**Background**

We make toy construction kits. Children build several models from one set of parts, and we want a small solar-powered wheeled robot as one of them. It shows a child of eight or older that sunlight alone can move something. It should look like a friendly character, and its wheels should be seen turning from across a room. We expect to sell 100,000 a year. It is a cheap product, so cost decides between workable answers.

**Goals**

- Drive forward at 0.5 m/s or more on a smooth, level floor in full sun, on a 2 V, 0.15 W solar supply with no battery.
- Let the child aim the solar panel at a low or a high sun without tools.
- Be built with bare hands and one screwdriver, without measuring tools. An adult may help with stiff fits.
- Survive a fingertip's 5 N knock on the tail, from behind or from the side.

**Constraints**

- At most 125 mm wide, 100 mm long and 150 mm high, at any setting of the panel.
- At most 90 g ready to run.
- It must fit our existing building system: 2 mm rods, holes on a 5 mm grid and 2.3 mm tapping screws. Its structural parts should be usable in the other models.
- Used outdoors in dry weather and stored indoors.
- Toy safety to EN 71-1. No bare rod ends.
- Our tool room builds simple tools and avoids hand-loaded inserts. Nobody at the packing line can fit or adjust individual kits.

---

**What the sunlight has to move**

At the 90 g limit the robot weighs 0.9 N. I allow 2 % of that for rolling on a hard floor, 0.018 N, and a friction coefficient of 0.2 in plain bearings on 2 mm rods. Both allowances need testing. The other load case is the 5 N knock on the tail.

**1. One spur stage between motor and wheels**

A flat 300-class motor, 24.4 mm across and 12.3 mm long, gives about 0.27 mN·m at 1,600 rpm on this supply, and 0.46 mN·m at the start.

- Direct drive on small 26 mm wheels gives 0.27 / 13 = 0.021 N. Rolling and bearing drag need 0.018 + 0.9 × 0.2 × 1 / 13 = 0.032 N. Even the starting torque gives only 0.46 / 13 = 0.035 N, so a crumb or a thin cloud would stop it.
- Two gear stages would give ample force, but add a shaft, two gears and their losses.
- One 6:1 stage at 90 % efficiency gives 0.27 × 6 × 0.9 = 1.46 mN·m running and 2.5 mN·m starting. With 71 mm wheels the need is 0.018 × 35.5 + 0.9 × 0.2 × 1 = 0.82 mN·m. Even with all the bearing load on the small tail wheels it is 0.64 + 0.9 × 0.2 × 35.5 / 13 = 1.13 mN·m.

The axle turns at 1,600 / 6 = 267 rpm, so the robot runs at π × 0.071 × 267 / 60 = 0.99 m/s.

**2. Two large wheels and a narrow tail**

Four large wheels on a stiff deck would rock on an uneven floor and need two more large mouldings. I use two driven wheels and a close pair of small ones on a single leg, 35 mm behind the drive axle. The close pair acts almost as one point, so both driven wheels stay down.

The driven wheels are polypropylene without tyres. Their eight paddles are 10 mm wide across a 2 mm ring, to make the turning visible. The tail wheels carry bought 20 × 2.5 O-rings.

**3. A deck of two equal plates**

One 80 × 60 mm plate would need no joint, but it is awkward in smaller models. Two 40 × 60 × 2.5 mm ABS plates come from one tool. Their edge holes lie 2.5 mm from the side, so the 5 mm pitch continues across the seam. A 37 mm plate would do for this robot, but its outer hole columns would then stand 3.5 mm from their neighbours; 8 × 5 = 40 mm keeps the pitch throughout. A 1.5 mm steel strip joins the plates underneath with four screws.

**4. Gear centres that nobody has to set**

Slotted motor holes would leave the mesh to the child. Instead, the moulded clamp has two pegs: one enters the bracket that carries the axle, the other enters the deck. The motor stands 17.5 mm behind the axle and 2.875 mm above it, so the centres are √(17.5² + 2.875²) = 17.73 mm apart.

The teeth are module 0.5, 10 and 60, with long teeth on the large gear. I estimate that the pair tolerates centres from 17.55 to 17.95 mm; play in the pegs and bearings may use up the 0.18 mm on the close side, so this needs a test with moulded parts. The pinion is 7 mm long against a 2 mm gear, which leaves 0.9 mm or more of side error either way with the end play taken up. The large gear's rim passes the deck's edge at 0.8 mm, or 0.8 − 0.3 = 0.5 mm with the end play taken up. Its long bore lets the rim wobble by about 0.1 mm, so it clears.

The clamp's saddle is 0.15 mm shallower than the can, so its two screws press the motor against the deck.

**5. Plain rods, gripped by plastic**

Knurls or shoulders would cost an operation on every rod. All rods are plain, chamfered, nickel-plated C45 wire. Hubs have a 1.94 mm bore, but only over a short length, with a 2.03 mm guide ahead of it to keep them square. I estimate a push of about 60 N, which at a 1 mm radius holds roughly 60 mN·m against the 2.5 needed. The loosest fit keeps only 0.005 of the 0.06 mm of grip, or about 5 mN·m before the plastic relaxes; it must be tested after warm storage, and the tolerances narrowed if it slips.

The drive axle runs in 2.1 mm holes in two 0.8 mm steel brackets. Without bushes the robot's weight loads them to about 0.45 / (2 × 0.8) = 0.28 MPa at 0.03 m/s, and the gears add to this; their wear, which would shift the mesh, is to be tested. Outside the brackets, which are 75 mm apart, the axle is filled up to the wheels' hubs: on one side by a 3 mm sleeve and the gear, which is 6.2 mm long with its hub, on the other by a 9.2 mm spacer. The wheels' bores are 7 mm deep and stop on the axle's ends, so the end play is 108 − 2 × 7 − 75 − 2 × 9.2 = 0.6 mm. I estimate that the errors of these lengths stay within 0.4 mm, which needs a test with moulded parts. The spacer grips over 1.1 mm, a third of the T connector's length in the same plastic, and so adds only about 20 N to the push of the wheel that drives it home.

**6. A tail knock that goes into steel**

A knock at the tail axle acts 36.05 mm below the joining strip. Bending there is 5 × 36.05 = 180 N·mm, and a 2 mm rod has a section modulus of 0.785 mm³, so the stress is 230 MPa. Drawn C45 yields only above about 500 MPa.

A deck hole alone would put this moment into a plastic corner. The joining strip therefore folds up round the deck's rear edge into a stirrup, which guides the leg in two steel holes 9.55 mm apart. At the strip's rear screws only 5.2 mm of width remains. If that section took everything, a 1 mm strip would see about 185 / (5.2 × 1² / 6) = 213 MPa, well over the 140 MPa at which the softest DC01 may yield. The strip is therefore 1.5 mm thick and sees about 184 / (5.2 × 1.5² / 6) = 94 MPa.

Three small crush ribs in the deck hole keep the leg from turning in normal running.

**7. A panel aimed by bending its support**

A hinge would need a friction joint. A 0.5 mm steel strip bends by finger and stays put. At a row of holes it yields fully at 5.2 × 0.5² / 4 × 200 = 65 N·mm, or about 3 N at 20 mm. The panel and eyes weigh about 0.1 N, so they cannot bend it. The normal setting is 40° back from upright.

**Making 100,000 a year**

- **Mouldings:** ABS for deck and clamp, acetal for gears, polypropylene for wheels, HDPE for sleeves, spacer and T connectors. Deck, clamp and driven wheels have draft; the gear teeth stay straight. Only the tail wheel and T connector need slides, for the tyre groove and the cross bore.
- **Brackets and strips:** DC01 from progressive dies, tumbled and nickel plated against damp.
- **Rods:** cut from 2 mm wire, 108, 50 and 15 mm long.
- **Tape pads:** die-cut foam.
- **Bought:** motor, 53 × 34 mm panel, two-pole connector, O-rings, screws, eyes, pipe cleaner and hook-and-loop tie.

**Leads**

The motor leads rise through the deck's inner slot, which is wide enough for the plug. One hook-and-loop tie bundles both pairs, but nothing fastens it to the deck; an anchor there has still to keep them out of the gears. The panel leads hang in a free arc between panel and tie, so that the panel can be tilted; their spare length lies in a loop on the deck.

**Building order**

1. Lay the plates together; add the joining strip and brackets.
2. Press the pinion on the motor's shaft with the motor's rear boss supported. Set motor and clamp on their pegs and drive all nine lower screws.
3. Screw on the panel strip while it is straight, then bend it back over its screws.
4. Push a sleeve and the gear well on to the axle, then one wheel as far as it goes, and push gear and sleeve back against its hub. Pass the axle through the brackets, slip the spacer on and drive it home with the other wheel.
5. Push a T connector on the leg, push the leg through stirrup and deck, and add two sleeves below.
6. Assemble the tail wheels, push them on and turn the leg until the robot runs straight.
7. Fit eyes and panel, join the plug and tie the leads.

To change the motor, the axle must come out first, because it covers the clamp's front screw. I accept this for a cheap toy.

**Check against the brief**

- **Speed, 0.5 m/s:** met by calculation, 0.99 m/s; the drag allowances are to be tested. Bare polypropylene may slip on a polished floor; if a trial there shows it, the wheels need tyres.
- **Supply, 2 V and 0.15 W:** met, 2 V × 75 mA. There is no switch; shade or the plug stops it.
- **Aiming without tools:** missed. The strip bends at about 3 N, but repeated sharp bending will eventually crack it; its life, the foam pad's hold and the leads' reach at both ends of the tilt are open. A friction hinge must replace the bend, since a cracked strip can cut; its grip has to be worked out.
- **Hands and one screwdriver:** to be tested; no step needs another tool. A cable tie's end would have to be cut off with scissors, so the leads have a hook-and-loop tie. The parts that fill the axle set its end play, which would otherwise need a piece of card as a gauge. The pushes of 60 to 80 N, in the tightest fit up to 80 × 0.1 / 0.06 = 133 N, are stiff for a child, and the tail is straightened by eye.
- **Tail knock, 5 N:** met by calculation at the axle's height, by the leg and by the joining strip, which sees 94 MPa against 140 MPa. Near the floor it is 5 × 49.75 / 1.95 = 128 MPa, so the knock must be tested there too. The strip, the T connector and the deck's corner are to be tested. A knock from behind on one wheel makes 5 × 6.7 = 34 N·mm about the leg and may turn it; it is then set straight again by hand.
- **Size:** met, 114 mm wide, 84 mm long and about 127 mm high, rising to about 132 mm as the panel is tilted.
- **Mass, 90 g:** met by estimate, 78 g; to be weighed.
- **Building system and reuse:** met for rods, screws, steel parts and deck, whose holes keep the 5 mm pitch on each plate and across the seam. How many rebuilds the screw holes and push bores last is to be tested.
- **Dry outdoor use:** to be tested.
- **No bare rod ends:** met. Through bores would leave the tail axle's ends flush with the wheels but uncovered, so the tail wheels have closed bores like the driven wheels'. The other rods end inside hubs or connectors.
- **EN 71-1:** to be tested. All but the joining strip's screws stand 0.7 to 1 mm out of the deck, so the screws have blunt ends. The gears are open. At the pinion's 2.5 mm radius the motor pushes with at most 0.46 / 2.5 = 0.18 N, which cannot crush a finger; whether the teeth pinch skin when a hand turns the wheels is to be tested.
- **100,000 a year:** the processes suit it.
- **Simple tools and packing:** no mould needs a hand-loaded insert. No kit is fitted or adjusted, provided the fits pass their tests.
- **Friendly look, visible wheels:** to be tried on children. At speed 8 × 267 / 60 = 36 paddles pass each second; if they blur, the wheels need a contrasting mark.
- **Low cost:** not costed; parts and tools must be priced before release.

The model that follows doesn't have the friction hinge or the leads' anchor yet, and this holds up its release.

design.py (build123d, millimetres) builds the pieces and their assembly, and ends with product, the parts list, where each made piece names the folder of its shop programs. Its other words: bodies: what moves as one, the first standing still; joins: how the copies of a body hold; joints: a tree, each at 0 in the pose drawn; couples: gears, screws, belts and cables; rolls: how it runs on the floor; cables: drawn only; order: each copy with the way it comes from, and how far; show: about six seconds of the product at work; set: formed after fitting; along: threaded on before the wire is fixed; in_place: wound, tied or threaded where it sits; yearly: how many are made in a year; spec: the ratings, loads, sizes and flows of such a product; drives: what moves each axis; tolerances: datums, sizes and fits that matter, by piece. Part 1 of 2:

FILE: design.py
"""Solar robot: a panel for a face, one flat motor, one spur stage, two paddle wheels and a trailing tail. It drives toward -Y."""
from math import acos, atan2, cos, degrees, pi, radians, sin, tan

from build123d import *


# The kit's system: 2 mm rods and holes on a 5 mm grid
GRID = 5
ROD_D = 2
PUSH_D = 1.94  # grips a rod
PUSH_BAND, ROD_BAND = [-0.035, 0.03], [-0.025, 0.005]  # the widest push bore still grips the thinnest rod
GUIDE_D = 2.03  # a hub slides on this part of its bore, which keeps it square
WHEEL_GRIP, TEE_GRIP, GEAR_GRIP, PINION_GRIP = 2.4, 3.3, 1.1, 1.5  # only so much of the bore is tight: a push of about 60 N
VENT_D = 1  # in the floor of a blind bore
RUN_D = 2.2  # lets a rod turn
BEARING_D = 2.1  # the drive axle's, closer for the sake of the mesh
PILOT_D = 1.9  # takes a 2.3 tapping screw
CLEAR_D = 2.4  # lets it pass
LEAD_IN = 0.3
END_PLAY = 0.6
DRAFT = 1
DIMPLE_D, DIMPLE_H = 2.2, 0.3  # sinks the scar of a gate

# Deck plate
PLATE_W, PLATE_L, PLATE_T = 8 * GRID, 60, 2.5
PLATE_CORNER_R, PLATE_EDGE_R = 0.8, 0.3
PLATE_ROWS = [(row - 5.5) * GRID for row in range(12)]
EDGE_COLUMN = PLATE_W / 2 - GRID / 2
PLATE_COLUMNS = {2.5: range(12), 7.5: (0, 3, 4, 11), 12.5: (0, 1, 2, 3, 4, 11), EDGE_COLUMN: range(11)}  # the rows that each column has
SCREW_HOLES = [(side * x, PLATE_ROWS[row]) for x, rows in PLATE_COLUMNS.items() for row in rows for side in (-1, 1)]
LEG_HOLES = [(side * EDGE_COLUMN, PLATE_ROWS[11]) for side in (-1, 1)]
LEG_HOLE_D = 2.05  # a rear corner hole takes the plain tail leg; the stirrup takes the leg's bending
LEG_RIBS, LEG_RIB_L, LEG_RIB_ANGLE = 3, 2, 10  # crush ribs in that hole stand in to the push bore: they keep the leg from turning, and spare the corner
WINDOW_W, WINDOW_L, WINDOW_Y = 5, 10, -20
SLOT_W, SLOT_L, SLOT_Y = 8.7, 30, 10
OPENING_X, OPENING_R = 5, 0.5

# Steel brackets and strips
BRACKET_T = 0.8  # the brackets carry the deck
SHEET_T = 0.5  # a finger bends the panel strip
STRIP_W, STRIP_R = 10, 1.5
BEND_R, BEND_K = 0.5, 0.38
BRACKET_REACH, BRACKET_SHOULDER = 3 * GRID, 11
BRACKET_TIP_R, BRACKET_NOSE = 2.5, 60
BRACKET_HOLES = [(GRID, 0), (2 * GRID, -GRID / 2), (2 * GRID, GRID / 2), (BRACKET_REACH, 0)]  # from the heel, across
STRIP_FOOT, STRIP_RISE = 7.5, 4 * GRID
STRIP_ARM, KNEE_R, KNEE_K = 22.5, 2, 0.5
PANEL_TILT = 40  # back from upright
JOINER_T, JOINER_ROWS = 1.5, PLATE_ROWS[3:11]
STIRRUP_BEHIND, STIRRUP_AHEAD = 4, 3  # from the tail leg to the stirrup's back and to its free end

# Paddle wheel
WHEEL_D, RING_T, RING_EDGE_R = 71, 2, 0.7
RING_BORE_R, RING_SLOT_R, RING_SLOT_ANGLE, RING_SLOT_CORNER = 25, (27.5, 32.5), 24, 0.5
RING_HOLE_D, RING_HOLE_R, RING_HOLE_ANGLE = 1.2, 30, 6.5
PADDLES, PADDLE_R, PADDLE_W, PADDLE_T, PADDLE_EDGE_R = 8, (15, 34.5), 10, 1.4, 0.45
SPOKE_W, SPOKE_T, CAGE_R = 3.6, 1.2, (8.5, 9.8)
HUB_D, HUB_IN, HUB_OUT, HUB_DRAFT, HUB_LEAD_IN = 6, 5, 3.5, 3, 0.6
HUB_BORE = 7  # the axle reaches past the rings' plane and stops on its floor
PADDLE_POSE = (14, 20)

# Spur stage. The wheel has the long teeth of moulded gears: the pair runs on centres from 17.55 (no backlash)
# to 17.95 (contact ratio 1), and stands at 17.73, with 0.14 of backlash and a contact ratio of 1.4
MODULE, PRESSURE_ANGLE = 0.5, 20
GEAR_TEETH, GEAR_T, GEAR_DIMPLE_R = 60, 2, 6
PINION_TEETH, PINION_L = 10, 7
GEAR_FORM, PINION_FORM = (-0.3, 1.35, 1.35), (0.4, 1, 1.55)  # shift, addendum and dedendum in modules
GEAR_HUB_D, GEAR_HUB_L, GEAR_HUB_FILLET = 5.5, 4.2, 0.6  # the hub reaches to the paddle wheel's
PINION_BORE = 4.8  # the shaft stops on its floor, which keeps the pinion off the motor's bush
RATIO, MESH_EFFICIENCY = GEAR_TEETH / PINION_TEETH, 0.9

# Plain rods, sleeves and T connectors
AXLE_L, LEG_L, TAIL_AXLE_L = 108, 50, 15
SLEEVE_D, SLEEVE_L = 5, 3
SPACER_L, SPACER_GRIP = SLEEVE_L + GEAR_T + GEAR_HUB_L, 1.1  # it fills the axle's other side, and grips lightly because a wheel drives it home
TEE_D, TEE_W, TEE_STEM, TEE_STEM_D = 5, 5, 7.5, 4.9
TEE_SOCKET = 5.2

# Tail wheel; its groove takes an O-ring 20 x 2.5, stretched 5 %
TAIL_D, TAIL_W, TAIL_WEB = 24, 4, 1.6
TAIL_RECESS_D, TAIL_RIB, TAIL_FILLET = 19, 1, 0.45
TAIL_HUB_D, TAIL_HUB_L, TAIL_FLOOR = 5, 5.9, 1  # the axle stops on the floors, which cover its ends
TAIL_DISH_D, TAIL_DISH, TAIL_DIMPLE_R, TAIL_POSE = 17, 0.2, 5, 260
GROOVE_D, TYRE_CORD, TYRE_FLAT = 21, 2.5, 0.05  # the cord flattens a little on the groove's floor

# Flat motor of the 300 class
CAN_D, CAN_L, CAN_WALL, CAN_EDGE_R = 24.4, 12.3, 0.6, 0.8
BOSS_D, BOSS_H, BUSH_D, SHAFT_OUT = 6.4, 0.8, 4.4, 6.8
FACE_HOLE_R, FACE_HOLE_D, FACE_INDEX_ANGLE = 8.5, (1.4, 1.7), 297
BACK_SLOT, BACK_HOLE_R = (6, 2.6), 5
LEAD_D, LEAD_PITCH, LEAD_Z = 1.1, 1.3, -11.2
LEAD_ANGLE, LEAD_BEND_R, LEAD_DEPTH = 135, 3.5, 2
MAGNET_BORE, MAGNET_Z, BUSH_L, BRUSH_HOLDER = 19, (-8.5, -2), 1.2, (5, 5, 2)
POLES, ARMATURE_D, ARMATURE_Z, POLE_W, SHOE_T = 3, 18.4, (-7, -3.5), 2, 1.2
COIL_R, COIL_SECTION, COMMUTATOR_D = (3, 7), (6, 6.4, 1.8), 3.2

# Motor clamp, for that can. Both feet are screwed down hard: the rear one on the deck, the front one on the angle bracket
CLAMP_WALL, CLAMP_BACK, CLAMP_EDGE_R = 2, -13, 0.3
CLAMP_NIP = 0.15  # the saddle is so much shallower than the can and presses it on the rails beside the deck's slot; both give a little
CLAMP_LEG_DRAFT, CLAMP_END_DRAFT = 2.5, 0.6
LIP_T, LIP_H, LIP_NOTCH_W, LIP_NOTCH_L = 1, 1.5, 6, 2.5
STOP_W, STOP_T, STOP_GAP, STOP_TOP = 5, 1.4, 0.3, 26.7
RIB_T, RIB_H, RIB_X = 1.1, 1, (-10, 0)
FOOT_T, FOOT_SPAN, FOOT_R, FOOT_HOLE_X, FOOT_HOLE_D = 2.8, 7 * GRID, 2.5, (-7.5, -2.5), 2.7
FOOT_HOLES = [(FOOT_HOLE_X[1], FOOT_SPAN / 2), (FOOT_HOLE_X[0], -FOOT_SPAN / 2)]  # front and rear
# Two pegs fix the gears' centres, so the mesh needs no setting: one in a side hole of the bracket that carries the axle, one in the deck
BRACKET_PEG_SIZE, DECK_PEG_SIZE = (CLEAR_D - 0.05, BRACKET_T - 0.05), (PILOT_D - 0.1, 2)  # across and long
BRACKET_PEG, DECK_PEG = (FOOT_HOLE_X[0], (FOOT_SPAN - GRID) / 2, BRACKET_T), (FOOT_HOLE_X[1], -FOOT_SPAN / 2, 0)
CROWN_H, CROWN_X, CROWN_LOBE, CROWN_R, CROWN_WAIST = 29, -6, 8.2, 2.3, 4.8
CROWN_HOLE_L, CROWN_HOLE_TAPER = 9, 0.05

# Solar panel
PANEL_W, PANEL_H, PANEL_T, EPOXY_T, EPOXY_EDGE = 53, 34, 2.6, 1.1, 1.4
CELLS, CELL_W, CELL_H, CELL_T, CELL_PITCH = 4, 7.4, 31, 0.2, 13.1
RIBBON_L, RIBBON_W, RIBBON_Y = 49.5, 1.1, -14.8
FINGERS, FINGER_W, FINGER_PITCH, CONDUCTOR_T = 6, 0.15, 1.35, 0.06
PANEL_DROP = 4  # its lower edge below the strip's knee
SOLDER_D, SOLDER_H, SOLDER_X, SOLDER_Y = 4, 0.8, 14, -4
TAPE_L, TAPE_W, TAPE_T, TAPE_R, TAPE_GAP = 20, 10, 1, 1, 1.5

# Eyes and pipe cleaner
EYE_D, EYE_BACK_T, DOME_D, DOME_H, DOME_WALL = 20, 0.5, 19, 2.6, 0.4
PUPIL_D, PUPIL_DROP = 12, 2.8
EYE_X, EYE_DROP, EYE_SEAT = 14.8, 1.5, 0.8
PILE_D, TUFT_PITCH, TUFT_SWAY, TUFT_TWIST = 5.5, 1.1, 0.4, 137
LOOP_A, LOOP_B, LOOP_RISE, LOOP_TILT = 10.8, 12.1, 17.8, 11
STEM_REACH, NECK_BELOW, PILE_CRUSH = 20, 1, 0.8

# Two-pole connector, 2.0 mm pitch: length, width, height
POLE_PITCH = 2
PLUG_BODY, PLUG_FLANGE, PLUG_KEY = (6, 4.8, 3.2), (1.2, 6, 4.2), (5, 1.4, 0.5)
SOCKET_SHROUD, SOCKET_TAIL = (6.5, 6.2, 4.4), (4.5, 5, 3.2)
PLUG_DEPTH, PLUG_PLAY, PIN, CRIMP_ROOM = 5, 0.1, (3, 0.5, 0.5), (2.5, 1.4, 1.8)

# Hook-and-loop tie, drawn tight round three pairs of leads and lapped over itself
TIE_W, TIE_T, TIE_BORE = 6, 1, 4.2

# Tapping screws with blunt ends. They pass right through the deck, which has no bosses, and stand up to 1 mm out of it
SCREW_D, SCREW_HEAD_D, SCREW_HEAD_H, SHORT_SCREW_L, LONG_SCREW_L = 2.3, 4.4, 1.9, 4, 6

# Where things stand
AXLE_Y, AXLE_Z = PLATE_ROWS[4], WHEEL_D / 2
DECK_UNDER = AXLE_Z + BRACKET_REACH
DECK_TOP = DECK_UNDER + PLATE_T
HEEL_X = PLATE_W / 2 + 3.5 * GRID
SLEEVE_X = HEEL_X + END_PLAY / 2
GEAR_X = SLEEVE_X + SLEEVE_L
WHEEL_X = AXLE_L / 2 - HUB_BORE + HUB_IN
MOTOR_X, MOTOR_Y, MOTOR_Z = HEEL_X - GRID - FOOT_HOLE_X[1], AXLE_Y + FOOT_SPAN / 2, DECK_UNDER - (CAN_D - CLAMP_NIP) / 2
PINION_X = MOTOR_X + SHAFT_OUT - PINION_BORE + PINION_L
MESH_ANGLE = degrees(atan2(MOTOR_Y - AXLE_Y, AXLE_Z - MOTOR_Z))
TAIL_X, TAIL_Y, TAIL_Z = EDGE_COLUMN - PLATE_W / 2, PLATE_ROWS[11], GROOVE_D / 2 + TYRE_CORD - TYRE_FLAT
LEG_Z = TAIL_Z + TEE_STEM - TEE_SOCKET
STRIP_Y = PLATE_ROWS[0]
JOINER_Z = DECK_UNDER - JOINER_T
STIRRUP_H = LEG_Z + LEG_L - TEE_SOCKET - JOINER_Z  # the upper T connector sits on it and sets the tail's height
CONNECTOR_X, CONNECTOR_Y, LEAD_TURN_R = 24.5, 12.5, 4.5
TIE_X, TIE_Y, TIE_Z = 16.25, CONNECTOR_Y - 2 * LEAD_TURN_R, DECK_TOP + 4

LOW, HIGH = ((Align.CENTER, Align.CENTER, end) for end in (Align.MIN, Align.MAX))
AHEAD, BEHIND = ((end, Align.CENTER, Align.CENTER) for end in (Align.MIN, Align.MAX))
UPRIGHT = Plane(origin=(0, 0, 0), x_dir=(0, 0, 1), z_dir=(1, 0, 0))


def polar(radius, angle):
    return radius * cos(radians(angle)), radius * sin(radians(angle))


def bore(d, z0, z1, mouths=(True, True)):
    """A bore along Z with a lead-in at each open mouth, to be subtracted."""
    low, high = (LEAD_IN * mouth for mouth in mouths)
    corners = [(0, z0), (d / 2 + low, z0), (d / 2, z0 + low), (d / 2, z1 - high), (d / 2 + high, z1), (0, z1)]
    with BuildPart() as tool:
        with BuildSketch(Plane.XZ):
            Polygon(*dict.fromkeys(corners), align=None)
        revolve(axis=Axis.Z)
    return tool.part


def push_bore(grip, mouth, end, lead_in=LEAD_IN):
    """A hub's bore along Z, to be subtracted: a lead-in, a guide, and at the far end a short length that grips."""
    way = 1 if end > mouth else -1
    tight = end - way * grip
    with BuildPart() as tool:
        with BuildSketch(Plane.XZ):
            entry = [(0, mouth), (GUIDE_D / 2 + lead_in, mouth), (GUIDE_D / 2, mouth + way * lead_in), (GUIDE_D / 2, tight - way * LEAD_IN)]
            Polygon(*entry, (PUSH_D / 2, tight), (PUSH_D / 2, end), (0, end), align=None)
        revolve(axis=Axis.Z)
    return tool.part


def dimple(x, z):
    """The hollow round a pin-point gate in a face that looks down, to be subtracted."""
    with BuildPart() as tool:
        with Locations((x, 0, z)):
            Cone(DIMPLE_D / 2, DIMPLE_D / 2 - DIMPLE_H, DIMPLE_H, align=LOW)
    return tool.part


def drafted_block(length, width, radius, height, angle=DRAFT):
    """A round-cornered block on z = 0 whose sides lean in."""
    with BuildPart() as block:
        with BuildSketch():
            RectangleRounded(length, width, radius)
        extrude(amount=height)
        draft(block.faces().sort_by(Axis.Z)[1:-1], Plane.XY, angle)
    return block.part


# Deck and steel work


def make_deck_plate():
    with BuildPart() as plate:
        add(drafted_block(PLATE_W, PLATE_L, PLATE_CORNER_R, PLATE_T))
        fillet(plate.faces().sort_by(Axis.Z)[-1].edges(), PLATE_EDGE_R)
        for width, length, y in ((WINDOW_W, WINDOW_L, WINDOW_Y), (SLOT_W, SLOT_L, SLOT_Y)):
            with Locations(*[(side * (OPENING_X + width / 2), y) for side in (-1, 1)]):
                add(drafted_block(width, length, OPENING_R, PLATE_T, -DRAFT), mode=Mode.SUBTRACT)
        with Locations(*SCREW_HOLES):
            Cylinder(PILOT_D / 2, PLATE_T, align=LOW, mode=Mode.SUBTRACT)
        leg_hole = bore(LEG_HOLE_D, 0, PLATE_T, (False, True))
        with BuildSketch(Plane.XZ):
            root = LEG_HOLE_D / 2 + LEAD_IN / 2
            Polygon((PUSH_D / 2, 0), (root, 0), (root, LEG_RIB_L + LEAD_IN), (PUSH_D / 2, LEG_RIB_L), align=None)
        rib = revolve(axis=Axis.Z, revolution_arc=LEG_RIB_ANGLE, mode=Mode.PRIVATE)
        with Locations(*LEG_HOLES):
            add(leg_hole, mode=Mode.SUBTRACT)
            with PolarLocations(0, LEG_RIBS, 90 - LEG_RIB_ANGLE / 2):
                add(rib)
    return plate.part


def heel(sheet):
    """The right-angle bend between a leg along X and a leg along Z."""
    outside = BEND_R + sheet
    with BuildPart() as bend:
        with BuildSketch(Plane.XZ):
            with Locations((outside, outside)):
                Circle(outside)
                Circle(BEND_R, mode=Mode.SUBTRACT)
            Rectangle(outside, outside, align=Align.MIN, mode=Mode.INTERSECT)
        extrude(amount=STRIP_W / 2, both=True)
    return bend.part


def heel_middle(sheet):
    """Where the middle of that bend lies, measured along either leg."""
    return BEND_R + sheet - pi / 4 * (BEND_R + BEND_K * sheet)


def heel_holes(sheet, *across):
    """The holes that run through that bend, to be subtracted."""
    with BuildPart() as holes:
        for plane in (Plane.XY, UPRIGHT):
            with BuildSketch(plane):
                with Locations(*[(heel_middle(sheet), y) for y in across]):
                    Circle(CLEAR_D / 2)
            extrude(amount=BEND_R + sheet)
    return holes.part


def bracket_leg(hole_d):
    """One pointed leg, from the end of the bend."""
    root, (nose_x, nose_y) = BEND_R + BRACKET_T, polar(BRACKET_TIP_R, BRACKET_NOSE)
    with BuildSketch() as leg:
        with BuildLine():
            side = Polyline((root, 0), (root, STRIP_W / 2), (BRACKET_SHOULDER, STRIP_W / 2), (BRACKET_REACH + nose_x, nose_y))
            mirror(side, Plane.XZ)
            CenterArc((BRACKET_REACH, 0), BRACKET_TIP_R, -BRACKET_NOSE, 2 * BRACKET_NOSE)
        make_face()
        with Locations(*BRACKET_HOLES):
            Circle(hole_d / 2, mode=Mode.SUBTRACT)
    return leg.sketch


def make_angle_bracket():
    """The leg along X is screwed to the deck; the axle runs in the tip of the leg along Z."""
    with BuildPart() as bracket:
        add(heel(BRACKET_T))
        extrude(bracket_leg(CLEAR_D), BRACKET_T, dir=(0, 0, 1))
        extrude(UPRIGHT * bracket_leg(BEARING_D), BRACKET_T, dir=(1, 0, 0))
        add(heel_holes(BRACKET_T, 0), mode=Mode.SUBTRACT)
    return bracket.part


def strip_leg(start, end, free_end=True):
    """A length of two-row strip along X."""
    with BuildSketch() as leg:
        with Locations((start, 0)):
            Rectangle(end - start, STRIP_W, align=(Align.MIN, Align.CENTER))
        if free_end:
            fillet(leg.vertices().group_by(Axis.X)[-1], STRIP_R)
        with Locations(*[(x, side * GRID / 2) for x in range(GRID, int(end), GRID) for side in (-1, 1)]):
            Circle(CLEAR_D / 2, mode=Mode.SUBTRACT)
    return leg.sketch


HEEL = BEND_R + SHEET_T
KNEE_ARC = radians(PANEL_TILT) * (KNEE_R + KNEE_K * SHEET_T)
KNEE = Pos(KNEE_R + SHEET_T, 0, STRIP_RISE - KNEE_ARC / 2)
ARM = KNEE * Rot(0, PANEL_TILT, 0) * Pos(-KNEE_R - SHEET_T, 0, -KNEE_ARC / 2) * UPRIGHT.location  # the strip above its knee


def straight_strip():
    """The panel strip as it is packed: it is bent back only when its screws are in."""
    with BuildPart() as strip:
        add(heel(SHEET_T))
        extrude(strip_leg(HEEL, STRIP_FOOT), SHEET_T, dir=(0, 0, 1))
        extrude(UPRIGHT * strip_leg(HEEL, STRIP_RISE + STRIP_ARM), SHEET_T, dir=(1, 0, 0))
        add(heel_holes(SHEET_T, -GRID / 2, GRID / 2), mode=Mode.SUBTRACT)
    return strip.part


def make_panel_strip():
    """Foot along X, upright along Z, and the arm that is bent back to carry the panel."""
    with BuildPart() as strip:
        add(heel(SHEET_T))
        extrude(strip_leg(HEEL, STRIP_FOOT), SHEET_T, dir=(0, 0, 1))
        extrude(UPRIGHT * strip_leg(HEEL, KNEE.position.Z, free_end=False), SHEET_T, dir=(1, 0, 0))
        revolve(strip.faces().group_by(Axis.Z)[-1], Axis(KNEE.position, (0, 1, 0)), PANEL_TILT)
        extrude(ARM * strip_leg(KNEE_ARC / 2, STRIP_ARM), SHEET_T, dir=Plane(ARM).z_dir)
        add(heel_holes(SHEET_T, -GRID / 2, GRID / 2), mode=Mode.SUBTRACT)
        with BuildSketch(Plane(KNEE * Rot(0, PANEL_TILT / 2, 0) * UPRIGHT.location)):
            with GridLocations(0, GRID, 1, 2):
                Circle(CLEAR_D / 2)
        extrude(amount=-2 * KNEE_R, mode=Mode.SUBTRACT)
    return strip.part


def make_joining_strip():
    """Its underside is z = 0; X and Y are the deck's."""
    # It lies under the plates' seam and joins them. Its rear end is folded up round the deck's edge into a stirrup,
    # which holds the tail leg below the deck and again above it, so that a knock on the tail goes into steel
    front, back = JOINER_ROWS[0] - GRID / 2, TAIL_Y + STIRRUP_BEHIND + JOINER_T
    with BuildPart() as strip:
        with BuildSketch(Plane.YZ) as side:
            Polygon((front, 0), (back, 0), (back, STIRRUP_H), (TAIL_Y - STIRRUP_AHEAD, STIRRUP_H), (TAIL_Y - STIRRUP_AHEAD, STIRRUP_H - JOINER_T),
                    (back - JOINER_T, STIRRUP_H - JOINER_T), (back - JOINER_T, JOINER_T), (front, JOINER_T), align=None)
            fillet(side.vertices().group_by(Axis.X)[-2], JOINER_T / 2)
            fillet(side.vertices().group_by(Axis.X)[-1], 1.5 * JOINER_T)
        extrude(amount=STRIP_W / 2, both=True)
        fillet(strip.edges().filter_by(Axis.Z).filter_by_position(Axis.Y, front - 1, TAIL_Y), STRIP_R)
        with Locations(*[(side * GRID / 2, y) for y in JOINER_ROWS for side in (-1, 1)]):
            Cylinder(CLEAR_D / 2, JOINER_T, align=LOW, mode=Mode.SUBTRACT)
        with Locations((TAIL_X, TAIL_Y)):
            Cylinder(RUN_D / 2, STIRRUP_H, align=LOW, mode=Mode.SUBTRACT)
    return strip.part


# Wheels, gears and rods


def make_paddle_wheel():
    """Parted at z = 0; the long hub, toward -Z, takes the axle."""
    slot_start = (360 / PADDLES - RING_SLOT_ANGLE) / 2
    with BuildPart() as wheel:
        # the two rings, joined at each paddle
        with BuildSketch(Plane.XZ):
            with Locations(((RING_BORE_R + WHEEL_D / 2) / 2, 0)):
                RectangleRounded(WHEEL_D / 2 - RING_BORE_R, RING_T, RING_EDGE_R)
        revolve(axis=Axis.Z)
        with BuildSketch() as slot:
            with BuildLine():
                for radius in RING_SLOT_R:
                    CenterArc((0, 0), radius, slot_start, RING_SLOT_ANGLE)
                for angle in (slot_start, slot_start + RING_SLOT_ANGLE):
                    Line(*[polar(radius, angle) for radius in RING_SLOT_R])
            make_face()
            fillet(slot.vertices(), RING_SLOT_CORNER)
            with Locations(polar(RING_HOLE_R, RING_HOLE_ANGLE), polar(RING_HOLE_R, -RING_HOLE_ANGLE)):
                Circle(RING_HOLE_D / 2)
        openings = extrude(amount=RING_T, both=True, mode=Mode.PRIVATE)
        with PolarLocations(0, PADDLES):
            add(openings, mode=Mode.SUBTRACT)
        # paddles and spokes
        for (inner, outer), width, thick in ((PADDLE_R, PADDLE_W, PADDLE_T), ((HUB_D / 2 - SPOKE_T / 2, PADDLE_R[0] + SPOKE_T), SPOKE_W, SPOKE_T)):
            half_blade = drafted_block(outer - inner, thick, PADDLE_EDGE_R, width / 2)
            with PolarLocations((inner + outer) / 2, PADDLES):
                add([half_blade, half_blade.mirror(Plane.XY)])
        # inner ring and hub
        with BuildSketch(Plane.XZ):
            (inner, outer), half = CAGE_R, SPOKE_W / 2
            lean, hub_lean = half * tan(radians(DRAFT)), tan(radians(HUB_DRAFT))
            Polygon((inner, 0), (inner + lean, -half), (outer - lean, -half), (outer, 0), (outer - lean, half), (inner + lean, half), align=None)
            Polygon((0, -HUB_IN), (HUB_D / 2 - HUB_IN * hub_lean, -HUB_IN), (HUB_D / 2, 0), (HUB_D / 2 - HUB_OUT * hub_lean, HUB_OUT), (0, HUB_OUT), align=None)
        revolve(axis=Axis.Z)
        add(push_bore(WHEEL_GRIP, -HUB_IN, HUB_BORE - HUB_IN, HUB_LEAD_IN), mode=Mode.SUBTRACT)
        Cylinder(VENT_D / 2, 2 * HUB_OUT, mode=Mode.SUBTRACT)
    return wheel.part


def gear_outline(teeth, shift, addendum, dedendum):
    """Involute teeth with round roots; the first tooth points along X."""
    alpha, pitch_r, step = radians(PRESSURE_ANGLE), MODULE * teeth / 2, 360 / teeth
    base_r, tip_r, root_r = pitch_r * cos(alpha), pitch_r + MODULE * (addendum + shift), pitch_r - MODULE * (dedendum - shift)
    thick = MODULE * (pi / 2 + 2 * shift * tan(alpha))
    start_r = max(base_r, root_r + 0.3 * MODULE)
    flank = []
    for k in range(5):
        radius = start_r + (tip_r - start_r) * (k / 4) ** 1.5
        roll = acos(min(base_r / radius, 1))
        flank.append((radius, degrees(thick / 2 / pitch_r + tan(alpha) - alpha - tan(roll) + roll)))
    with BuildSketch() as outline:
        with BuildLine():
            for middle in (k * step for k in range(teeth)):
                rising, falling = ([polar(radius, middle + side * half) for radius, half in flank] for side in (-1, 1))
                Spline(*rising)
                ThreePointArc(rising[-1], polar(tip_r, middle), falling[-1])
                Spline(*falling)
                ThreePointArc(falling[0], polar(root_r, middle + step / 2), polar(start_r, middle + step - flank[0][1]))
        make_face()
    return outline.sketch


def make_spur_gear():
    """The axle enters the flat side, on z = 0."""
    with BuildPart() as gear:
        extrude(gear_outline(GEAR_TEETH, *GEAR_FORM), GEAR_T, dir=(0, 0, 1))
        with BuildSketch(Plane.XY.offset(GEAR_T)):
            Circle(GEAR_HUB_D / 2)
        hub = extrude(amount=GEAR_HUB_L, taper=2 * DRAFT)
        fillet(hub.edges().sort_by(Axis.Z)[0], GEAR_HUB_FILLET)
        add(push_bore(GEAR_GRIP, 0, GEAR_T + GEAR_HUB_L), mode=Mode.SUBTRACT)
        add(dimple(GEAR_DIMPLE_R, 0), mode=Mode.SUBTRACT)
    return gear.part


def make_pinion():
    """The motor's shaft enters from +Z."""
    with BuildPart() as pinion:
        extrude(gear_outline(PINION_TEETH, *PINION_FORM), PINION_L, dir=(0, 0, 1))
        add(push_bore(PINION_GRIP, PINION_L, PINION_L - PINION_BORE), mode=Mode.SUBTRACT)
        Cylinder(VENT_D / 2, PINION_L, align=LOW, mode=Mode.SUBTRACT)
    return pinion.part


def make_sleeve():
    with BuildPart() as sleeve:
        with BuildSketch():
            Circle(SLEEVE_D / 2)
        extrude(amount=SLEEVE_L, taper=DRAFT)
        add(bore(PUSH_D, 0, SLEEVE_L), mode=Mode.SUBTRACT)
    return sleeve.part


def make_spacer():
    """The axle enters at z = 0."""
    with BuildPart() as spacer:
        with BuildSketch():
            Circle(SLEEVE_D / 2)
        extrude(amount=SPACER_L, taper=DRAFT)
        add(push_bore(SPACER_GRIP, 0, SPACER_L), mode=Mode.SUBTRACT)
    return spacer.part


def make_t_connector():
    """The cross tube along X is a bearing; the stem along Z is pushed on a rod."""
    with BuildPart() as tee:
        with BuildSketch(Plane.YZ):
            Circle(TEE_D / 2)
        extrude(amount=TEE_W / 2, both=True)
        with BuildSketch():
            Circle(TEE_STEM_D / 2)
        extrude(amount=TEE_STEM, taper=DRAFT)
        add(push_bore(TEE_GRIP, TEE_STEM, TEE_STEM - TEE_SOCKET), mode=Mode.SUBTRACT)
        add(bore(RUN_D, -TEE_W / 2, TEE_W / 2), rotation=(0, 90, 0), mode=Mode.SUBTRACT)
    return tee.part


def make_tail_wheel():
    """Flat side on z = 0, ribs and hub toward +Z."""
    with BuildPart() as wheel:
        Cylinder(TAIL_D / 2, TAIL_W, align=LOW)
        with BuildSketch(Plane.XZ):
            with Locations(((GROOVE_D + TYRE_CORD) / 2, TAIL_W / 2)):
                Circle(TYRE_CORD / 2)
        revolve(axis=Axis.Z, mode=Mode.SUBTRACT)
        with BuildSketch(Plane.XY.offset(TAIL_W)) as pockets:
            Circle(TAIL_RECESS_D / 2)
            Circle(TAIL_HUB_D / 2, mode=Mode.SUBTRACT)
            with PolarLocations(0, 2, angular_range=180):
                Rectangle(TAIL_D, TAIL_RIB, mode=Mode.SUBTRACT)
            fillet(pockets.vertices(), 2 * TAIL_FILLET)
        extrude(amount=TAIL_WEB - TAIL_W, mode=Mode.SUBTRACT)
        fillet(wheel.edges().filter_by_position(Axis.Z, TAIL_WEB - 0.01, TAIL_WEB + 0.01).filter_by(Plane.XY), TAIL_FILLET)
        with BuildSketch(Plane.XY.offset(TAIL_W)):
            Circle(TAIL_HUB_D / 2 - LEAD_IN)
        extrude(amount=TAIL_HUB_L - TAIL_W, taper=DRAFT)
        with BuildSketch():
            Circle(TAIL_DISH_D / 2)
        extrude(amount=TAIL_DISH, taper=45, mode=Mode.SUBTRACT)
        add(dimple(TAIL_DIMPLE_R, TAIL_DISH), mode=Mode.SUBTRACT)
        add(push_bore(WHEEL_GRIP, TAIL_HUB_L, TAIL_DISH + TAIL_FLOOR), mode=Mode.SUBTRACT)
        Cylinder(VENT_D / 2, TAIL_HUB_L, align=LOW, mode=Mode.SUBTRACT)
    return wheel.part


def make_tyre():
    """As it is stretched on the wheel."""
    with BuildPart() as ring:
        Torus((GROOVE_D + TYRE_CORD) / 2 - TYRE_FLAT, TYRE_CORD / 2)
    return ring.part


def rod(length):
    with BuildPart() as piece:
        Cylinder(ROD_D / 2, length, align=LOW)
        chamfer(piece.edges().filter_by(GeomType.CIRCLE), LEAD_IN)
    return piece.part


def make_drive_axle():
    return rod(AXLE_L)


def make_tail_leg():
    return rod(LEG_L)


def make_tail_axle():
    return rod(TAIL_AXLE_L)


# Motor and clamp


def band(radius, x0, x1, edge_r=0.0):
    """A solid length of the clamp's U at that radius about the motor's axis, with drafted legs and ends; x0 and x1 hold at the top of the can."""
    centre, lean = CAN_D / 2, tan(radians(CLAMP_END_DRAFT))
    y, z = polar(radius, CLAMP_LEG_DRAFT)
    sole = y + (centre + z) * tan(radians(CLAMP_LEG_DRAFT))
    wider, narrower = CAN_D * lean, (CROWN_H - CAN_D) * lean
    with BuildPart() as piece:
        with BuildSketch(Plane.YZ):
            with BuildLine():
                Polyline((y, centre + z), (sole, 0), (-sole, 0), (-y, centre + z))
                ThreePointArc((-y, centre + z), (0, centre + radius), (y, centre + z))
            make_face()
        extrude(amount=CAN_D, both=True)
        with BuildSketch(Plane.XZ):
            Polygon((x0 - wider, 0), (x1 + wider, 0), (x1 - narrower, CROWN_H), (x0 + narrower, CROWN_H), align=None)
        extrude(amount=CAN_D, both=True, mode=Mode.INTERSECT)
        if edge_r:
            fillet(piece.edges().filter_by(Plane.XY, reverse=True), edge_r)
    return piece.part


def peg(d, length):
    """It hangs from z = 0."""
    with BuildPart() as pin:
        Cone(d / 2 - length * tan(radians(DRAFT)), d / 2, length, align=HIGH)
        chamfer(pin.edges().sort_by(Axis.Z)[0], LEAD_IN)
    return pin.part


def make_motor_clamp():
    """The deck's underside is z = 0; the motor's axis is along X and its front face at x = 0. The front foot is toward +Y."""
    outer, toe = CAN_D / 2 + CLAMP_WALL, FOOT_SPAN / 2 + FOOT_R
    with BuildPart() as clamp:
        add(band(outer, CLAMP_BACK, LIP_T, edge_r=CLAMP_EDGE_R))
        for x in RIB_X:
            add(band(outer + RIB_H, x - RIB_T / 2, x + RIB_T / 2, edge_r=CLAMP_EDGE_R))
        # a pad on the crown, to build on
        with Locations((CROWN_X, -GRID, CAN_D / 2), (CROWN_X, GRID, CAN_D / 2)):
            add(drafted_block(CROWN_LOBE, CROWN_LOBE, CROWN_R, CROWN_H - CAN_D / 2), rotation=(0, 0, 45))
        with Locations((CROWN_X, 0, CAN_D)):
            add(drafted_block(CROWN_WAIST, 2 * GRID, CLAMP_EDGE_R, CROWN_H - CAN_D))
        # the feet; the front one is relieved by the bracket's thickness
        with Locations(*[(sum(FOOT_HOLE_X) / 2, side * (toe + CAN_D / 2) / 2) for side in (-1, 1)]):
            add(drafted_block(GRID + 2 * FOOT_R, toe - CAN_D / 2, FOOT_R - CLAMP_EDGE_R, FOOT_T))
        Box(FOOT_SPAN, FOOT_SPAN, BRACKET_T, align=(Align.CENTER, Align.MIN, Align.MIN), mode=Mode.SUBTRACT)
        # the seat, with a notched lip in front of the can and a stop behind it
        add(band(CAN_D / 2, CLAMP_BACK - STOP_T, 0).moved(Pos(0, 0, -CLAMP_NIP)), mode=Mode.SUBTRACT)
        add(band(CAN_D / 2 - LIP_H, -LIP_T, 2 * LIP_T), mode=Mode.SUBTRACT)
        with Locations((LIP_T, 0, CAN_D / 2)):
            add(drafted_block(2 * LIP_NOTCH_L, LIP_NOTCH_W, 2 * CLAMP_EDGE_R, CROWN_H - CAN_D / 2, -DRAFT), mode=Mode.SUBTRACT)
        with Locations((-CAN_L - STOP_GAP - STOP_T / 2, 0, CAN_D - LIP_H)):
            Box(STOP_T, STOP_W, STOP_TOP - CAN_D + LIP_H, align=LOW)
        with Locations(*FOOT_HOLES):
            Cylinder(FOOT_HOLE_D / 2, FOOT_T, align=LOW, mode=Mode.SUBTRACT)
        for place, pin in ((BRACKET_PEG, peg(*BRACKET_PEG_SIZE)), (DECK_PEG, peg(*DECK_PEG_SIZE))):
            with Locations(place):
                add(pin)
        with Locations((CROWN_X, -GRID, CROWN_H), (CROWN_X, GRID, CROWN_H)):
            with PolarLocations(GRID / 2, 4):
                Cone(PILOT_D / 2 - CROWN_HOLE_TAPER, PILOT_D / 2 + CROWN_HOLE_TAPER, CROWN_HOLE_L, align=HIGH, mode=Mode.SUBTRACT)
    return clamp.part


def make_motor():
    """Can, back plate, ring magnet, brush holder and two bushes. Front face at z = 0, shaft toward +Z, leads toward +X."""
    with BuildPart() as case:
        Cylinder(CAN_D / 2, CAN_L, align=HIGH)
        fillet(case.edges().sort_by(Axis.Z)[-1], CAN_EDGE_R)
        with Locations((0, 0, -CAN_WALL)):
            Cylinder(CAN_D / 2 - CAN_WALL, CAN_L - 2 * CAN_WALL, align=HIGH, mode=Mode.SUBTRACT)
        with BuildSketch(Plane.XY.offset(MAGNET_Z[0])):
            Circle(CAN_D / 2 - CAN_WALL)
            Circle(MAGNET_BORE / 2, mode=Mode.SUBTRACT)
        extrude(amount=MAGNET_Z[1] - MAGNET_Z[0])
        for z, outward, inward in ((0, LOW, HIGH), (-CAN_L, HIGH, LOW)):
            with Locations((0, 0, z)):
                Cylinder(BOSS_D / 2, BOSS_H, align=outward)
                Cylinder(BUSH_D / 2, BUSH_L, align=inward)
        fillet([case.edges().filter_by(GeomType.CIRCLE).sort_by(Axis.Z)[end] for end in (0, -1)], BOSS_H / 2)
        with Locations((0, 0, BOSS_H)):
            CounterBoreHole(ROD_D / 2 + 0.02, BUSH_D / 2, BOSS_H / 4, CAN_L + 1.25 * BOSS_H)
        with BuildSketch():
            for d, start in zip(FACE_HOLE_D, (90, 30)):
                with PolarLocations(FACE_HOLE_R, 3, start):
                    Circle(d / 2)
            with Locations(polar(FACE_HOLE_R, FACE_INDEX_ANGLE)):
                Circle(FACE_HOLE_D[0] / 2)
        extrude(amount=-CAN_WALL, mode=Mode.SUBTRACT)
        with BuildSketch(Plane.XY.offset(-CAN_L)):
            with PolarLocations(FACE_HOLE_R, 2, 90):
                SlotOverall(*BACK_SLOT, rotation=90)
            with PolarLocations(BACK_HOLE_R, 4, 45):
                Circle(FACE_HOLE_D[0] / 2)
        extrude(amount=CAN_WALL, mode=Mode.SUBTRACT)
        with Locations((CAN_D / 2 - CAN_WALL / 2, 0, CAN_WALL - CAN_L)):
            Box(*BRUSH_HOLDER, align=(Align.MAX, Align.CENTER, Align.MIN))
        with Locations((CAN_D / 2, 0, LEAD_Z)):
            Box(2 * LEAD_DEPTH, LEAD_PITCH + 1.5 * LEAD_D, LEAD_PITCH, mode=Mode.SUBTRACT)
    return case.part


def make_motor_rotor():
    """Shaft, three wound poles and the commutator."""
    with BuildPart() as rotor:
        with Locations((0, 0, -CAN_L)):
            Cylinder(ROD_D / 2, CAN_L + SHAFT_OUT, align=LOW)
        chamfer(rotor.edges().sort_by(Axis.Z)[-1], LEAD_IN)
        with BuildSketch(Plane.XY.offset(ARMATURE_Z[0])):
            Circle(ARMATURE_D / 2)
            Circle(ARMATURE_D / 2 - SHOE_T, mode=Mode.SUBTRACT)
            with PolarLocations(ARMATURE_D / 2, POLES, 180 / POLES):
                Rectangle(3 * SHOE_T, POLE_W, mode=Mode.SUBTRACT)
            with PolarLocations((ARMATURE_D - SHOE_T) / 4, POLES):
                Rectangle((ARMATURE_D - SHOE_T) / 2, POLE_W)
        extrude(amount=ARMATURE_Z[1] - ARMATURE_Z[0])
        with BuildSketch(Plane.YZ.offset(COIL_R[0])):
            with Locations((0, sum(ARMATURE_Z) / 2)):
                RectangleRounded(*COIL_SECTION)
        coil = extrude(amount=COIL_R[1] - COIL_R[0], mode=Mode.PRIVATE)
        with PolarLocations(0, POLES):
            add(coil)
        with Locations((0, 0, -CAN_L / 2)):
            Cylinder(COMMUTATOR_D / 2, CAN_L - 2 * BUSH_L - LEAD_IN)
    return rotor.part


# The face, in the panel's own frame: X along it, Y up its slope, Z out of its front, its back on z = 0

CELL_X = [(k - (CELLS - 1) / 2) * CELL_PITCH for k in range(CELLS)]
STEM_Y, STEM_Z = (PANEL_H - TAPE_W) / 2, PILE_CRUSH - TAPE_T - PILE_D / 2
LOOPS = [Pos(side * EYE_X, PANEL_H / 2 - NECK_BELOW, STEM_Z) * Rot(PANEL_TILT - LOOP_TILT, 0, 0) * Pos(0, LOOP_RISE, 0) for side in (-1, 1)]
EYES = [loop * Pos(0, -EYE_DROP, EYE_SEAT) for loop in LOOPS]


def make_solar_panel():
    rim = PANEL_T - EPOXY_T
    with BuildPart() as panel:
        for plane, span, mode in ((Plane.XZ, PANEL_W, Mode.ADD), (Plane.YZ, PANEL_H, Mode.INTERSECT)):
            with BuildSketch(plane):
                with BuildLine():
                    flat = span / 2 - EPOXY_EDGE
                    Polyline((-span / 2, rim), (-span / 2, 0), (span / 2, 0), (span / 2, rim))
                    Line((-flat, PANEL_T), (flat, PANEL_T))
                    for side in (-1, 1):
                        TangentArc((side * flat, PANEL_T), (side * span / 2, rim), tangent=(side, 0))
                make_face()
            extrude(amount=PANEL_W, both=True, mode=mode)
        with Locations(*[(x, 0, PANEL_T) for x in CELL_X]):
            Box(CELL_W, CELL_H, CELL_T, align=HIGH, mode=Mode.SUBTRACT)
        with Locations((-SOLDER_X, SOLDER_Y), (SOLDER_X, SOLDER_Y)):
            Cone(SOLDER_D / 4, SOLDER_D / 2, SOLDER_H, align=HIGH)
    return panel.part


def make_solar_cell():
    with BuildPart() as cell:
        Box(CELL_W, CELL_H, CELL_T, align=HIGH)
    return cell.part


def make_cell_ribbon():
    with BuildPart() as ribbon:
        with BuildSketch():
            with Locations((0, RIBBON_Y)):
                SlotOverall(RIBBON_L, RIBBON_W)
            with Locations(*[(x, 0) for x in CELL_X]):
                with GridLocations(FINGER_PITCH, 0, FINGERS, 1):
                    Rectangle(FINGER_W, -2 * RIBBON_Y)
        extrude(amount=CONDUCTOR_T)
    return ribbon.part


def make_tape_pad():
    with BuildPart() as pad:
        with BuildSketch():
            RectangleRounded(TAPE_L, TAPE_W, TAPE_R)
        extrude(amount=TAPE_T)
    return pad.part


def make_eye_back():
    with BuildPart() as back:
        Cylinder(EYE_D / 2, EYE_BACK_T, align=LOW)
    return back.part


def blister(pupil_mode):
    with BuildPart() as shell:
        with BuildSketch(Plane.XZ):
            Ellipse(DOME_D / 2, DOME_H)
            Rectangle(EYE_D, 2 * DOME_WALL)
            Ellipse(DOME_D / 2 - DOME_WALL, DOME_H - DOME_WALL, mode=Mode.SUBTRACT)
            Rectangle(EYE_D, EYE_D, align=Align.MIN, mode=Mode.INTERSECT)
        revolve(axis=Axis.Z)
        with Locations((0, -PUPIL_DROP)):
            Cylinder(PUPIL_D / 2, 2 * DOME_H, align=LOW, mode=pupil_mode)
    return shell.part


def make_eye_dome():
    return blister(Mode.SUBTRACT)


def make_eye_pupil():
    return blister(Mode.INTERSECT)


def tufts(path):
    """The middles of the tufts of pile, which wind about the twisted wire."""
    count = round(path.length / TUFT_PITCH)
    return [((path ^ k / count) * Pos(polar(TUFT_SWAY, TUFT_TWIST * k))).position for k in range(count + (not path.is_closed))]


def make_pipe_cleaner():
    """Two loops on twisted necks. The pile is pressed flat under the eyes and the tape."""
    # the run between the necks, behind the panel
    spots = tufts(Edge.make_line((-STEM_REACH, STEM_Y, STEM_Z), (STEM_REACH, STEM_Y, STEM_Z)))
    for loop in LOOPS:
        root, knee = ((loop * Pos(0, -down, 0)).position for down in (LOOP_B + TUFT_PITCH, LOOP_RISE))
        spots += tufts(loop * Edge.make_ellipse(LOOP_A, LOOP_B))
        spots += tufts(Wire.make_polygon([root, knee, (knee.X, STEM_Y + TUFT_PITCH, STEM_Z)], close=False))
    with BuildPart() as stem:
        with Locations(*spots):
            Sphere(PILE_D / 2, rotation=(15, 70, 30))
        with Locations(*EYES):
            Cylinder(EYE_D / 2 + 0.1, PILE_D, align=LOW, mode=Mode.SUBTRACT)
        with Locations((0, 0, -TAPE_T)):
            Box(PANEL_W, PANEL_H + 0.4, PILE_D, align=LOW, mode=Mode.SUBTRACT)
    return stem.part


# Connector, tie and screws

PLUG_END, SOCKET_END = PLUG_BODY[0] + PLUG_FLANGE[0] - PLUG_DEPTH, -SOCKET_SHROUD[0] - SOCKET_TAIL[0]


def poles(x):
    return Locations(*[(x, side * POLE_PITCH / 2, 0) for side in (-1, 1)])


def make_socket():
    """Mouth at x = 0, toward +X; a slot takes the plug's key."""
    with BuildPart() as socket:
        Box(*SOCKET_SHROUD, align=BEHIND)
        with Locations((SOCKET_END, 0, 0)):
            Box(*SOCKET_TAIL, align=AHEAD)
        fillet(socket.edges().filter_by(Axis.X), LEAD_IN)
        Box(PLUG_DEPTH, PLUG_BODY[1] + PLUG_PLAY, PLUG_BODY[2] + PLUG_PLAY, align=BEHIND, mode=Mode.SUBTRACT)
        Box(PLUG_DEPTH, PLUG_KEY[1] + PLUG_PLAY, SOCKET_SHROUD[2], align=(Align.MAX, Align.CENTER, Align.MIN), mode=Mode.SUBTRACT)
        with poles(-PLUG_DEPTH):
            Box(*PIN, align=AHEAD)
        with poles(SOCKET_END):
            Box(*CRIMP_ROOM, align=AHEAD, mode=Mode.SUBTRACT)
    return socket.part


def make_plug():
    """In the socket's frame."""
    with BuildPart() as plug:
        with Locations((-PLUG_DEPTH, 0, 0)):
            Box(*PLUG_BODY, align=AHEAD)
        chamfer(plug.faces().sort_by(Axis.X)[0].edges(), LEAD_IN)
        with Locations((PLUG_END, 0, 0)):
            Box(*PLUG_FLANGE, align=BEHIND)
        with Locations((PLUG_END - PLUG_FLANGE[0], 0, PLUG_BODY[2] / 2)):
            Box(*PLUG_KEY, align=(Align.MAX, Align.CENTER, Align.MIN))
        with poles(-PLUG_DEPTH):
            Box(*PIN, align=AHEAD, mode=Mode.SUBTRACT)
        with poles(PLUG_END):
            Box(*CRIMP_ROOM, align=BEHIND, mode=Mode.SUBTRACT)
    return plug.part


def make_lead_tie():
    """The loop lies about X, with its lap over the upper half."""
    with BuildPart() as tie:
        with BuildSketch(Plane.YZ):
            Circle(TIE_BORE / 2 + 2 * TIE_T)
            Rectangle(4 * TIE_BORE, 2 * TIE_BORE, align=(Align.CENTER, Align.MIN), mode=Mode.INTERSECT)
            Circle(TIE_BORE / 2 + TIE_T)
            Circle(TIE_BORE / 2, mode=Mode.SUBTRACT)
        extrude(amount=TIE_W / 2, both=True)
    return tie.part


def tapping_screw(length):
    """Pan head with a cross recess, and a blunt end."""
    r, head_r, top = SCREW_D / 2, SCREW_HEAD_D / 2, SCREW_HEAD_H
    with BuildPart() as screw:
        with BuildSketch(Plane.XZ):
            with BuildLine():
                Polyline((0.6 * head_r, top), (0, top), (0, -length), (0.7 * r, -length), (r, 0.2 * SCREW_D - length), (r, 0), (head_r, 0), (head_r, top / 2))
                TangentArc((head_r, top / 2), (0.6 * head_r, top), tangent=(0, 1))
            make_face()
        revolve(axis=Axis.Z)
        for plane in (Plane.XZ, Plane.YZ):
            with BuildSketch(plane):
                Polygon((-r / 3, 0.4 * top), (r / 3, 0.4 * top), (r, top), (-r, top), align=None)
            extrude(amount=r / 5, both=True, mode=Mode.SUBTRACT)
    return screw.part


def make_short_screw():
    return tapping_screw(SHORT_SCREW_L)


def make_long_screw():
    return tapping_screw(LONG_SCREW_L)

RIGHT, LEFT, DOWN = Rot(0, 90, 0), Rot(0, -90, 0), Rot(180, 0, 0)
STRIP = Pos(0, STRIP_Y, DECK_TOP) * Rot(0, 0, 90)
PANEL = STRIP * ARM * Pos(PANEL_H / 2 - PANEL_DROP, 0, -TAPE_T) * DOWN * Rot(0, 0, -90)
MOTOR = Pos(MOTOR_X, MOTOR_Y, MOTOR_Z) * RIGHT * Rot(0, 0, LEAD_ANGLE)
CONNECTOR = Pos(CONNECTOR_X, CONNECTOR_Y, DECK_TOP + SOCKET_SHROUD[2] / 2)
TAIL_WHEELS = [Pos(TAIL_X + side * (TEE_W / 2 + END_PLAY / 2 + TAIL_HUB_L), TAIL_Y, TAIL_Z) * turn * Rot(0, 0, TAIL_POSE) for side, turn in ((-1, RIGHT), (1, LEFT))]
JOINER_SCREWS = [(side * GRID / 2, y) for y in (JOINER_ROWS[0], JOINER_ROWS[-1]) for side in (-1, 1)]
BRACKET_SCREWS = [(GRID - HEEL_X, AXLE_Y), (BRACKET_REACH - HEEL_X, AXLE_Y), (HEEL_X - BRACKET_REACH, AXLE_Y)]  # the clamp's front screw is the fourth
CLAMP = Pos(MOTOR_X, MOTOR_Y, DECK_UNDER) * DOWN

if __name__ == "__main__":
    plate, bracket, wheel, sleeve, tee = make_deck_plate(), make_angle_bracket(), make_paddle_wheel(), make_sleeve(), make_t_connector()
    tail_wheel, tyre, short_screw, long_screw, pad = make_tail_wheel(), make_tyre(), make_short_screw(), make_long_screw(), make_tape_pad()
    cell, eye_back, eye_dome, pupil = make_solar_cell(), make_eye_back(), make_eye_dome(), make_eye_pupil()
    assembly = Compound(children=[
        *[Pos(side * PLATE_W / 2, 0, DECK_UNDER) * plate for side in (-1, 1)],  # Deck plate
        Pos(0, 0, JOINER_Z) * make_joining_strip(),  # Joining strip-1
        Pos(-HEEL_X, AXLE_Y, DECK_UNDER) * DOWN * bracket,  # Angle bracket-1
        Pos(HEEL_X, AXLE_Y, DECK_UNDER) * Rot(0, 180, 0) * bracket,  # Angle bracket-2
        *[Pos(x, y, JOINER_Z) * DOWN * short_screw for x, y in JOINER_SCREWS],  # Short screw
        *[Pos(x, y, DECK_UNDER - BRACKET_T) * DOWN * short_screw for x, y in BRACKET_SCREWS],  # Short screw
        *[STRIP * Pos(GRID, side * GRID / 2, SHEET_T) * short_screw for side in (-1, 1)],  # Short screw
        CLAMP * make_motor_clamp(),  # Motor clamp-1
        *[CLAMP * Pos(x, y, FOOT_T) * long_screw for x, y in FOOT_HOLES],  # Long screw
        MOTOR * make_motor(),  # Motor-1
        MOTOR * make_motor_rotor(),  # Motor rotor-1
        Pos(PINION_X, MOTOR_Y, MOTOR_Z) * LEFT * Rot(0, 0, -MESH_ANGLE) * make_pinion(),  # Pinion-1
        Pos(-AXLE_L / 2, AXLE_Y, AXLE_Z) * RIGHT * make_drive_axle(),  # Drive axle-1
        Pos(GEAR_X, AXLE_Y, AXLE_Z) * RIGHT * Rot(0, 0, MESH_ANGLE + 180 / GEAR_TEETH) * make_spur_gear(),  # Spur gear-1
        Pos(SLEEVE_X, AXLE_Y, AXLE_Z) * RIGHT * sleeve,  # Sleeve-1
        Pos(-SLEEVE_X, AXLE_Y, AXLE_Z) * LEFT * make_spacer(),  # Spacer-1
        *[Pos(side * WHEEL_X, AXLE_Y, AXLE_Z) * Rot(-angle, 0, 0) * turn * wheel for side, turn, angle in zip((-1, 1), (LEFT, RIGHT), PADDLE_POSE)],  # Paddle wheel
        Pos(TAIL_X, TAIL_Y, LEG_Z) * make_tail_leg(),  # Tail leg-1
        Pos(TAIL_X, TAIL_Y, JOINER_Z) * DOWN * sleeve,  # Sleeve-2
        Pos(TAIL_X, TAIL_Y, JOINER_Z - SLEEVE_L) * DOWN * sleeve,  # Sleeve-3
        Pos(TAIL_X, TAIL_Y, TAIL_Z) * tee,  # T connector-1
        Pos(TAIL_X, TAIL_Y, LEG_Z + LEG_L + TEE_STEM - TEE_SOCKET) * DOWN * tee,  # T connector-2
        Pos(TAIL_X - TAIL_AXLE_L / 2, TAIL_Y, TAIL_Z) * RIGHT * make_tail_axle(),  # Tail axle-1
        *[place * tail_wheel for place in TAIL_WHEELS],  # Tail wheel
        *[place * Pos(0, 0, TAIL_W / 2) * tyre for place in TAIL_WHEELS],  # Tyre
        STRIP * make_panel_strip(),  # Panel strip-1
        PANEL * Pos(0, PANEL_DROP + (KNEE_ARC + TAPE_L - PANEL_H) / 2, -TAPE_T) * Rot(0, 0, 90) * pad,  # Tape pad-1
        *[PANEL * Pos(side * (TAPE_L + STRIP_W + TAPE_GAP) / 2, STEM_Y, -TAPE_T) * pad for side in (-1, 1)],  # Tape pad
        PANEL * make_solar_panel(),  # Solar panel-1
        *[PANEL * Pos(x, 0, PANEL_T) * cell for x in CELL_X],  # Solar cell
        PANEL * Pos(0, 0, PANEL_T) * make_cell_ribbon(),  # Cell ribbon-1
        PANEL * make_pipe_cleaner(),  # Pipe cleaner-1
        *[PANEL * eye * eye_back for eye in EYES],  # Eye back
        *[PANEL * eye * Pos(0, 0, EYE_BACK_T) * eye_dome for eye in EYES],  # Eye dome
        *[PANEL * eye * Pos(0, 0, EYE_BACK_T) * pupil for eye in EYES],  # Eye pupil
        CONNECTOR * make_socket(),  # Socket-1
        CONNECTOR * make_plug(),  # Plug-1
        Pos(TIE_X, TIE_Y, TIE_Z) * make_lead_tie(),  # Lead tie-1
    ])

MOTOR_NAME = "flat DC solar motor RF-300, 24.4 x 12.3, 2 V 0.11 W, 2200 rpm, with leads"
PANEL_NAME = "epoxy solar panel 53 x 34, 2 V 75 mA 0.15 W, with leads"
EYE_NAME = "self-adhesive googly eye 20"
CONNECTOR_NAME = "two-pole wire-to-wire connector, 2.0 mm pitch, 2 A"
BLUE, ORANGE = "#08a6f0 plastic", "#ff5a0a plastic"
MOTOR_RATED, MOTOR_START, MOTOR_RPM = 0.00027, 0.00046, 1600  # N m and rpm on the panel's 2 V and 75 mA
UP, BELOW, FROM_RIGHT, FROM_LEFT, FROM_REAR = [0, 0, 1], [0, 0, -1], [1, 0, 0], [-1, 0, 0], [0, 1, 0]


def copies(name, *numbers):
    return [f"{name}-{n}" for n in numbers]


def gauged(d, band, z, places=((0, 0),)):
    """The tolerance of a piece's round features along Z, at that height."""
    return {"features": [{"at": [x, y, z], "d": d, "size": band} for x, y in places]}


def spot(place, point, way):
    """A point of a lead and its direction there, given in a piece's frame."""
    at = (place * Pos(point)).position
    return ["chassis", list(at), list((place * Pos(Vector(point) + Vector(way))).position - at)]


def over_deck(x, y, z, way):
    return ["chassis", [x, y, DECK_TOP + z], list(way)]


def through_tie(across, layer, way):
    """A lead's way in and out of the tie, in its lower, middle or upper layer."""
    return [["chassis", [TIE_X + end * way * TIE_W / 2, TIE_Y + across, TIE_Z + layer * LEAD_PITCH], [way, 0, 0]] for end in (-1, 1)]


def motor_lead(side):
    """From the brush holder under the deck, up through the inner slot, through the tie, and round to the plug."""
    across, pole, terminal = side * LEAD_PITCH / 2, side * POLE_PITCH / 2, CAN_D / 2 - LEAD_DEPTH + 0.1
    return [
        spot(MOTOR, (terminal, across, LEAD_Z), (1, 0, 0)),
        spot(MOTOR, (terminal + LEAD_BEND_R, across, LEAD_Z - LEAD_BEND_R), (0, 0, -1)),
        spot(MOTOR, (terminal + LEAD_BEND_R, across, LEAD_Z - LEAD_BEND_R - 7), (0, 0, -1)),
        over_deck(8.5 + across, 19.5 - across, 0, (0, -0.2, 1)),
        over_deck(7.5 + across, 11, 5.5, (0, -1, 0)),
        *through_tie(across, 0, 1),
        spot(CONNECTOR, (PLUG_END, pole - 2 * LEAD_TURN_R, 0.6), (1, 0, -0.2)),
        spot(CONNECTOR, (PLUG_END + LEAD_TURN_R - pole, -LEAD_TURN_R, 0), (0, 1, 0)),
        spot(CONNECTOR, (PLUG_END, -pole, 0), (-1, 0, 0)),
        spot(CONNECTOR, (PLUG_END - CRIMP_ROOM[0] + 0.1, -pole, 0), (-1, 0, 0)),
    ]


def panel_lead(side):
    """From a solder point behind the panel, through the tie, round a loop of slack on the deck and back, to the socket."""
    across, pole = side * LEAD_PITCH / 2, side * POLE_PITCH / 2
    return [
        spot(PANEL, (-side * SOLDER_X, SOLDER_Y, -SOLDER_H - 0.3), (0, -0.3, -1)),
        over_deck(-1 - side * 5, -9, 16, (0.2 + side * 0.3, 1, -1)),
        *through_tie(across, 1, 1),
        over_deck(26.5, 0.5 + across, 7.6, (1, -0.1, 0)),
        over_deck(30, 0.5 + across, 4.1, (0, 0, -1)),
        over_deck(26.5, 0.5 + across, 0.6, (-1, 0.1, 0)),
        *through_tie(across, -1, -1),
        spot(CONNECTOR, (SOCKET_END - LEAD_TURN_R + pole, -LEAD_TURN_R, 0), (0, 1, 0)),
        spot(CONNECTOR, (SOCKET_END, -pole, 0), (1, 0, 0)),
        spot(CONNECTOR, (SOCKET_END + CRIMP_ROOM[0] - 0.1, -pole, 0), (1, 0, 0)),
    ]


FACE, EYES_FACE = (list(Plane(place).z_dir) for place in (PANEL, PANEL * EYES[0]))
BACK = [-v for v in FACE]

product = {
    "name": "Solar-powered wheeled toy robot",
    "yearly": 100000,
    "pieces": {
        "Deck plate": {"folder": "deck_plate", "material": "ABS", "finish": BLUE},
        "Motor clamp": {"folder": "motor_clamp", "material": "ABS", "finish": BLUE},
        "Paddle wheel": {"folder": "paddle_wheel", "material": "PP", "finish": "#ffc60a plastic"},
        "Spur gear": {"folder": "spur_gear", "material": "acetal (POM)", "finish": ORANGE},
        "Pinion": {"folder": "pinion", "material": "acetal (POM)", "finish": "white plastic"},
        "Sleeve": {"folder": "sleeve", "material": "HDPE", "finish": ORANGE},
        "Spacer": {"folder": "spacer", "material": "HDPE", "finish": ORANGE},
        "T connector": {"folder": "t_connector", "material": "HDPE", "finish": ORANGE},
        "Tail wheel": {"folder": "tail_wheel", "material": "PP", "finish": "#ee1020 plastic"},
        "Angle bracket": {"folder": "angle_bracket", "material": "steel DC01", "finish": "nickel"},
        # The panel is aimed at the sun by bending this strip for good, from upright to flat; it is drawn at one tilt and has no joint
        "Panel strip": {"folder": "panel_strip", "material": "steel DC01", "finish": "nickel", "set": True},
        "Joining strip": {"folder": "joining_strip", "material": "steel DC01", "finish": "nickel"},
        "Drive axle": {"folder": "drive_axle", "material": "steel C45", "finish": "nickel"},
        "Tail leg": {"folder": "tail_leg", "material": "steel C45", "finish": "nickel"},
        "Tail axle": {"folder": "tail_axle", "material": "steel C45", "finish": "nickel"},
        "Tape pad": {"folder": "tape_pad", "material": "foam", "finish": "white foam"},
        "Short screw": {"bought": "TAPPING 2.3x4"},
        "Long screw": {"bought": "TAPPING 2.3x6"},
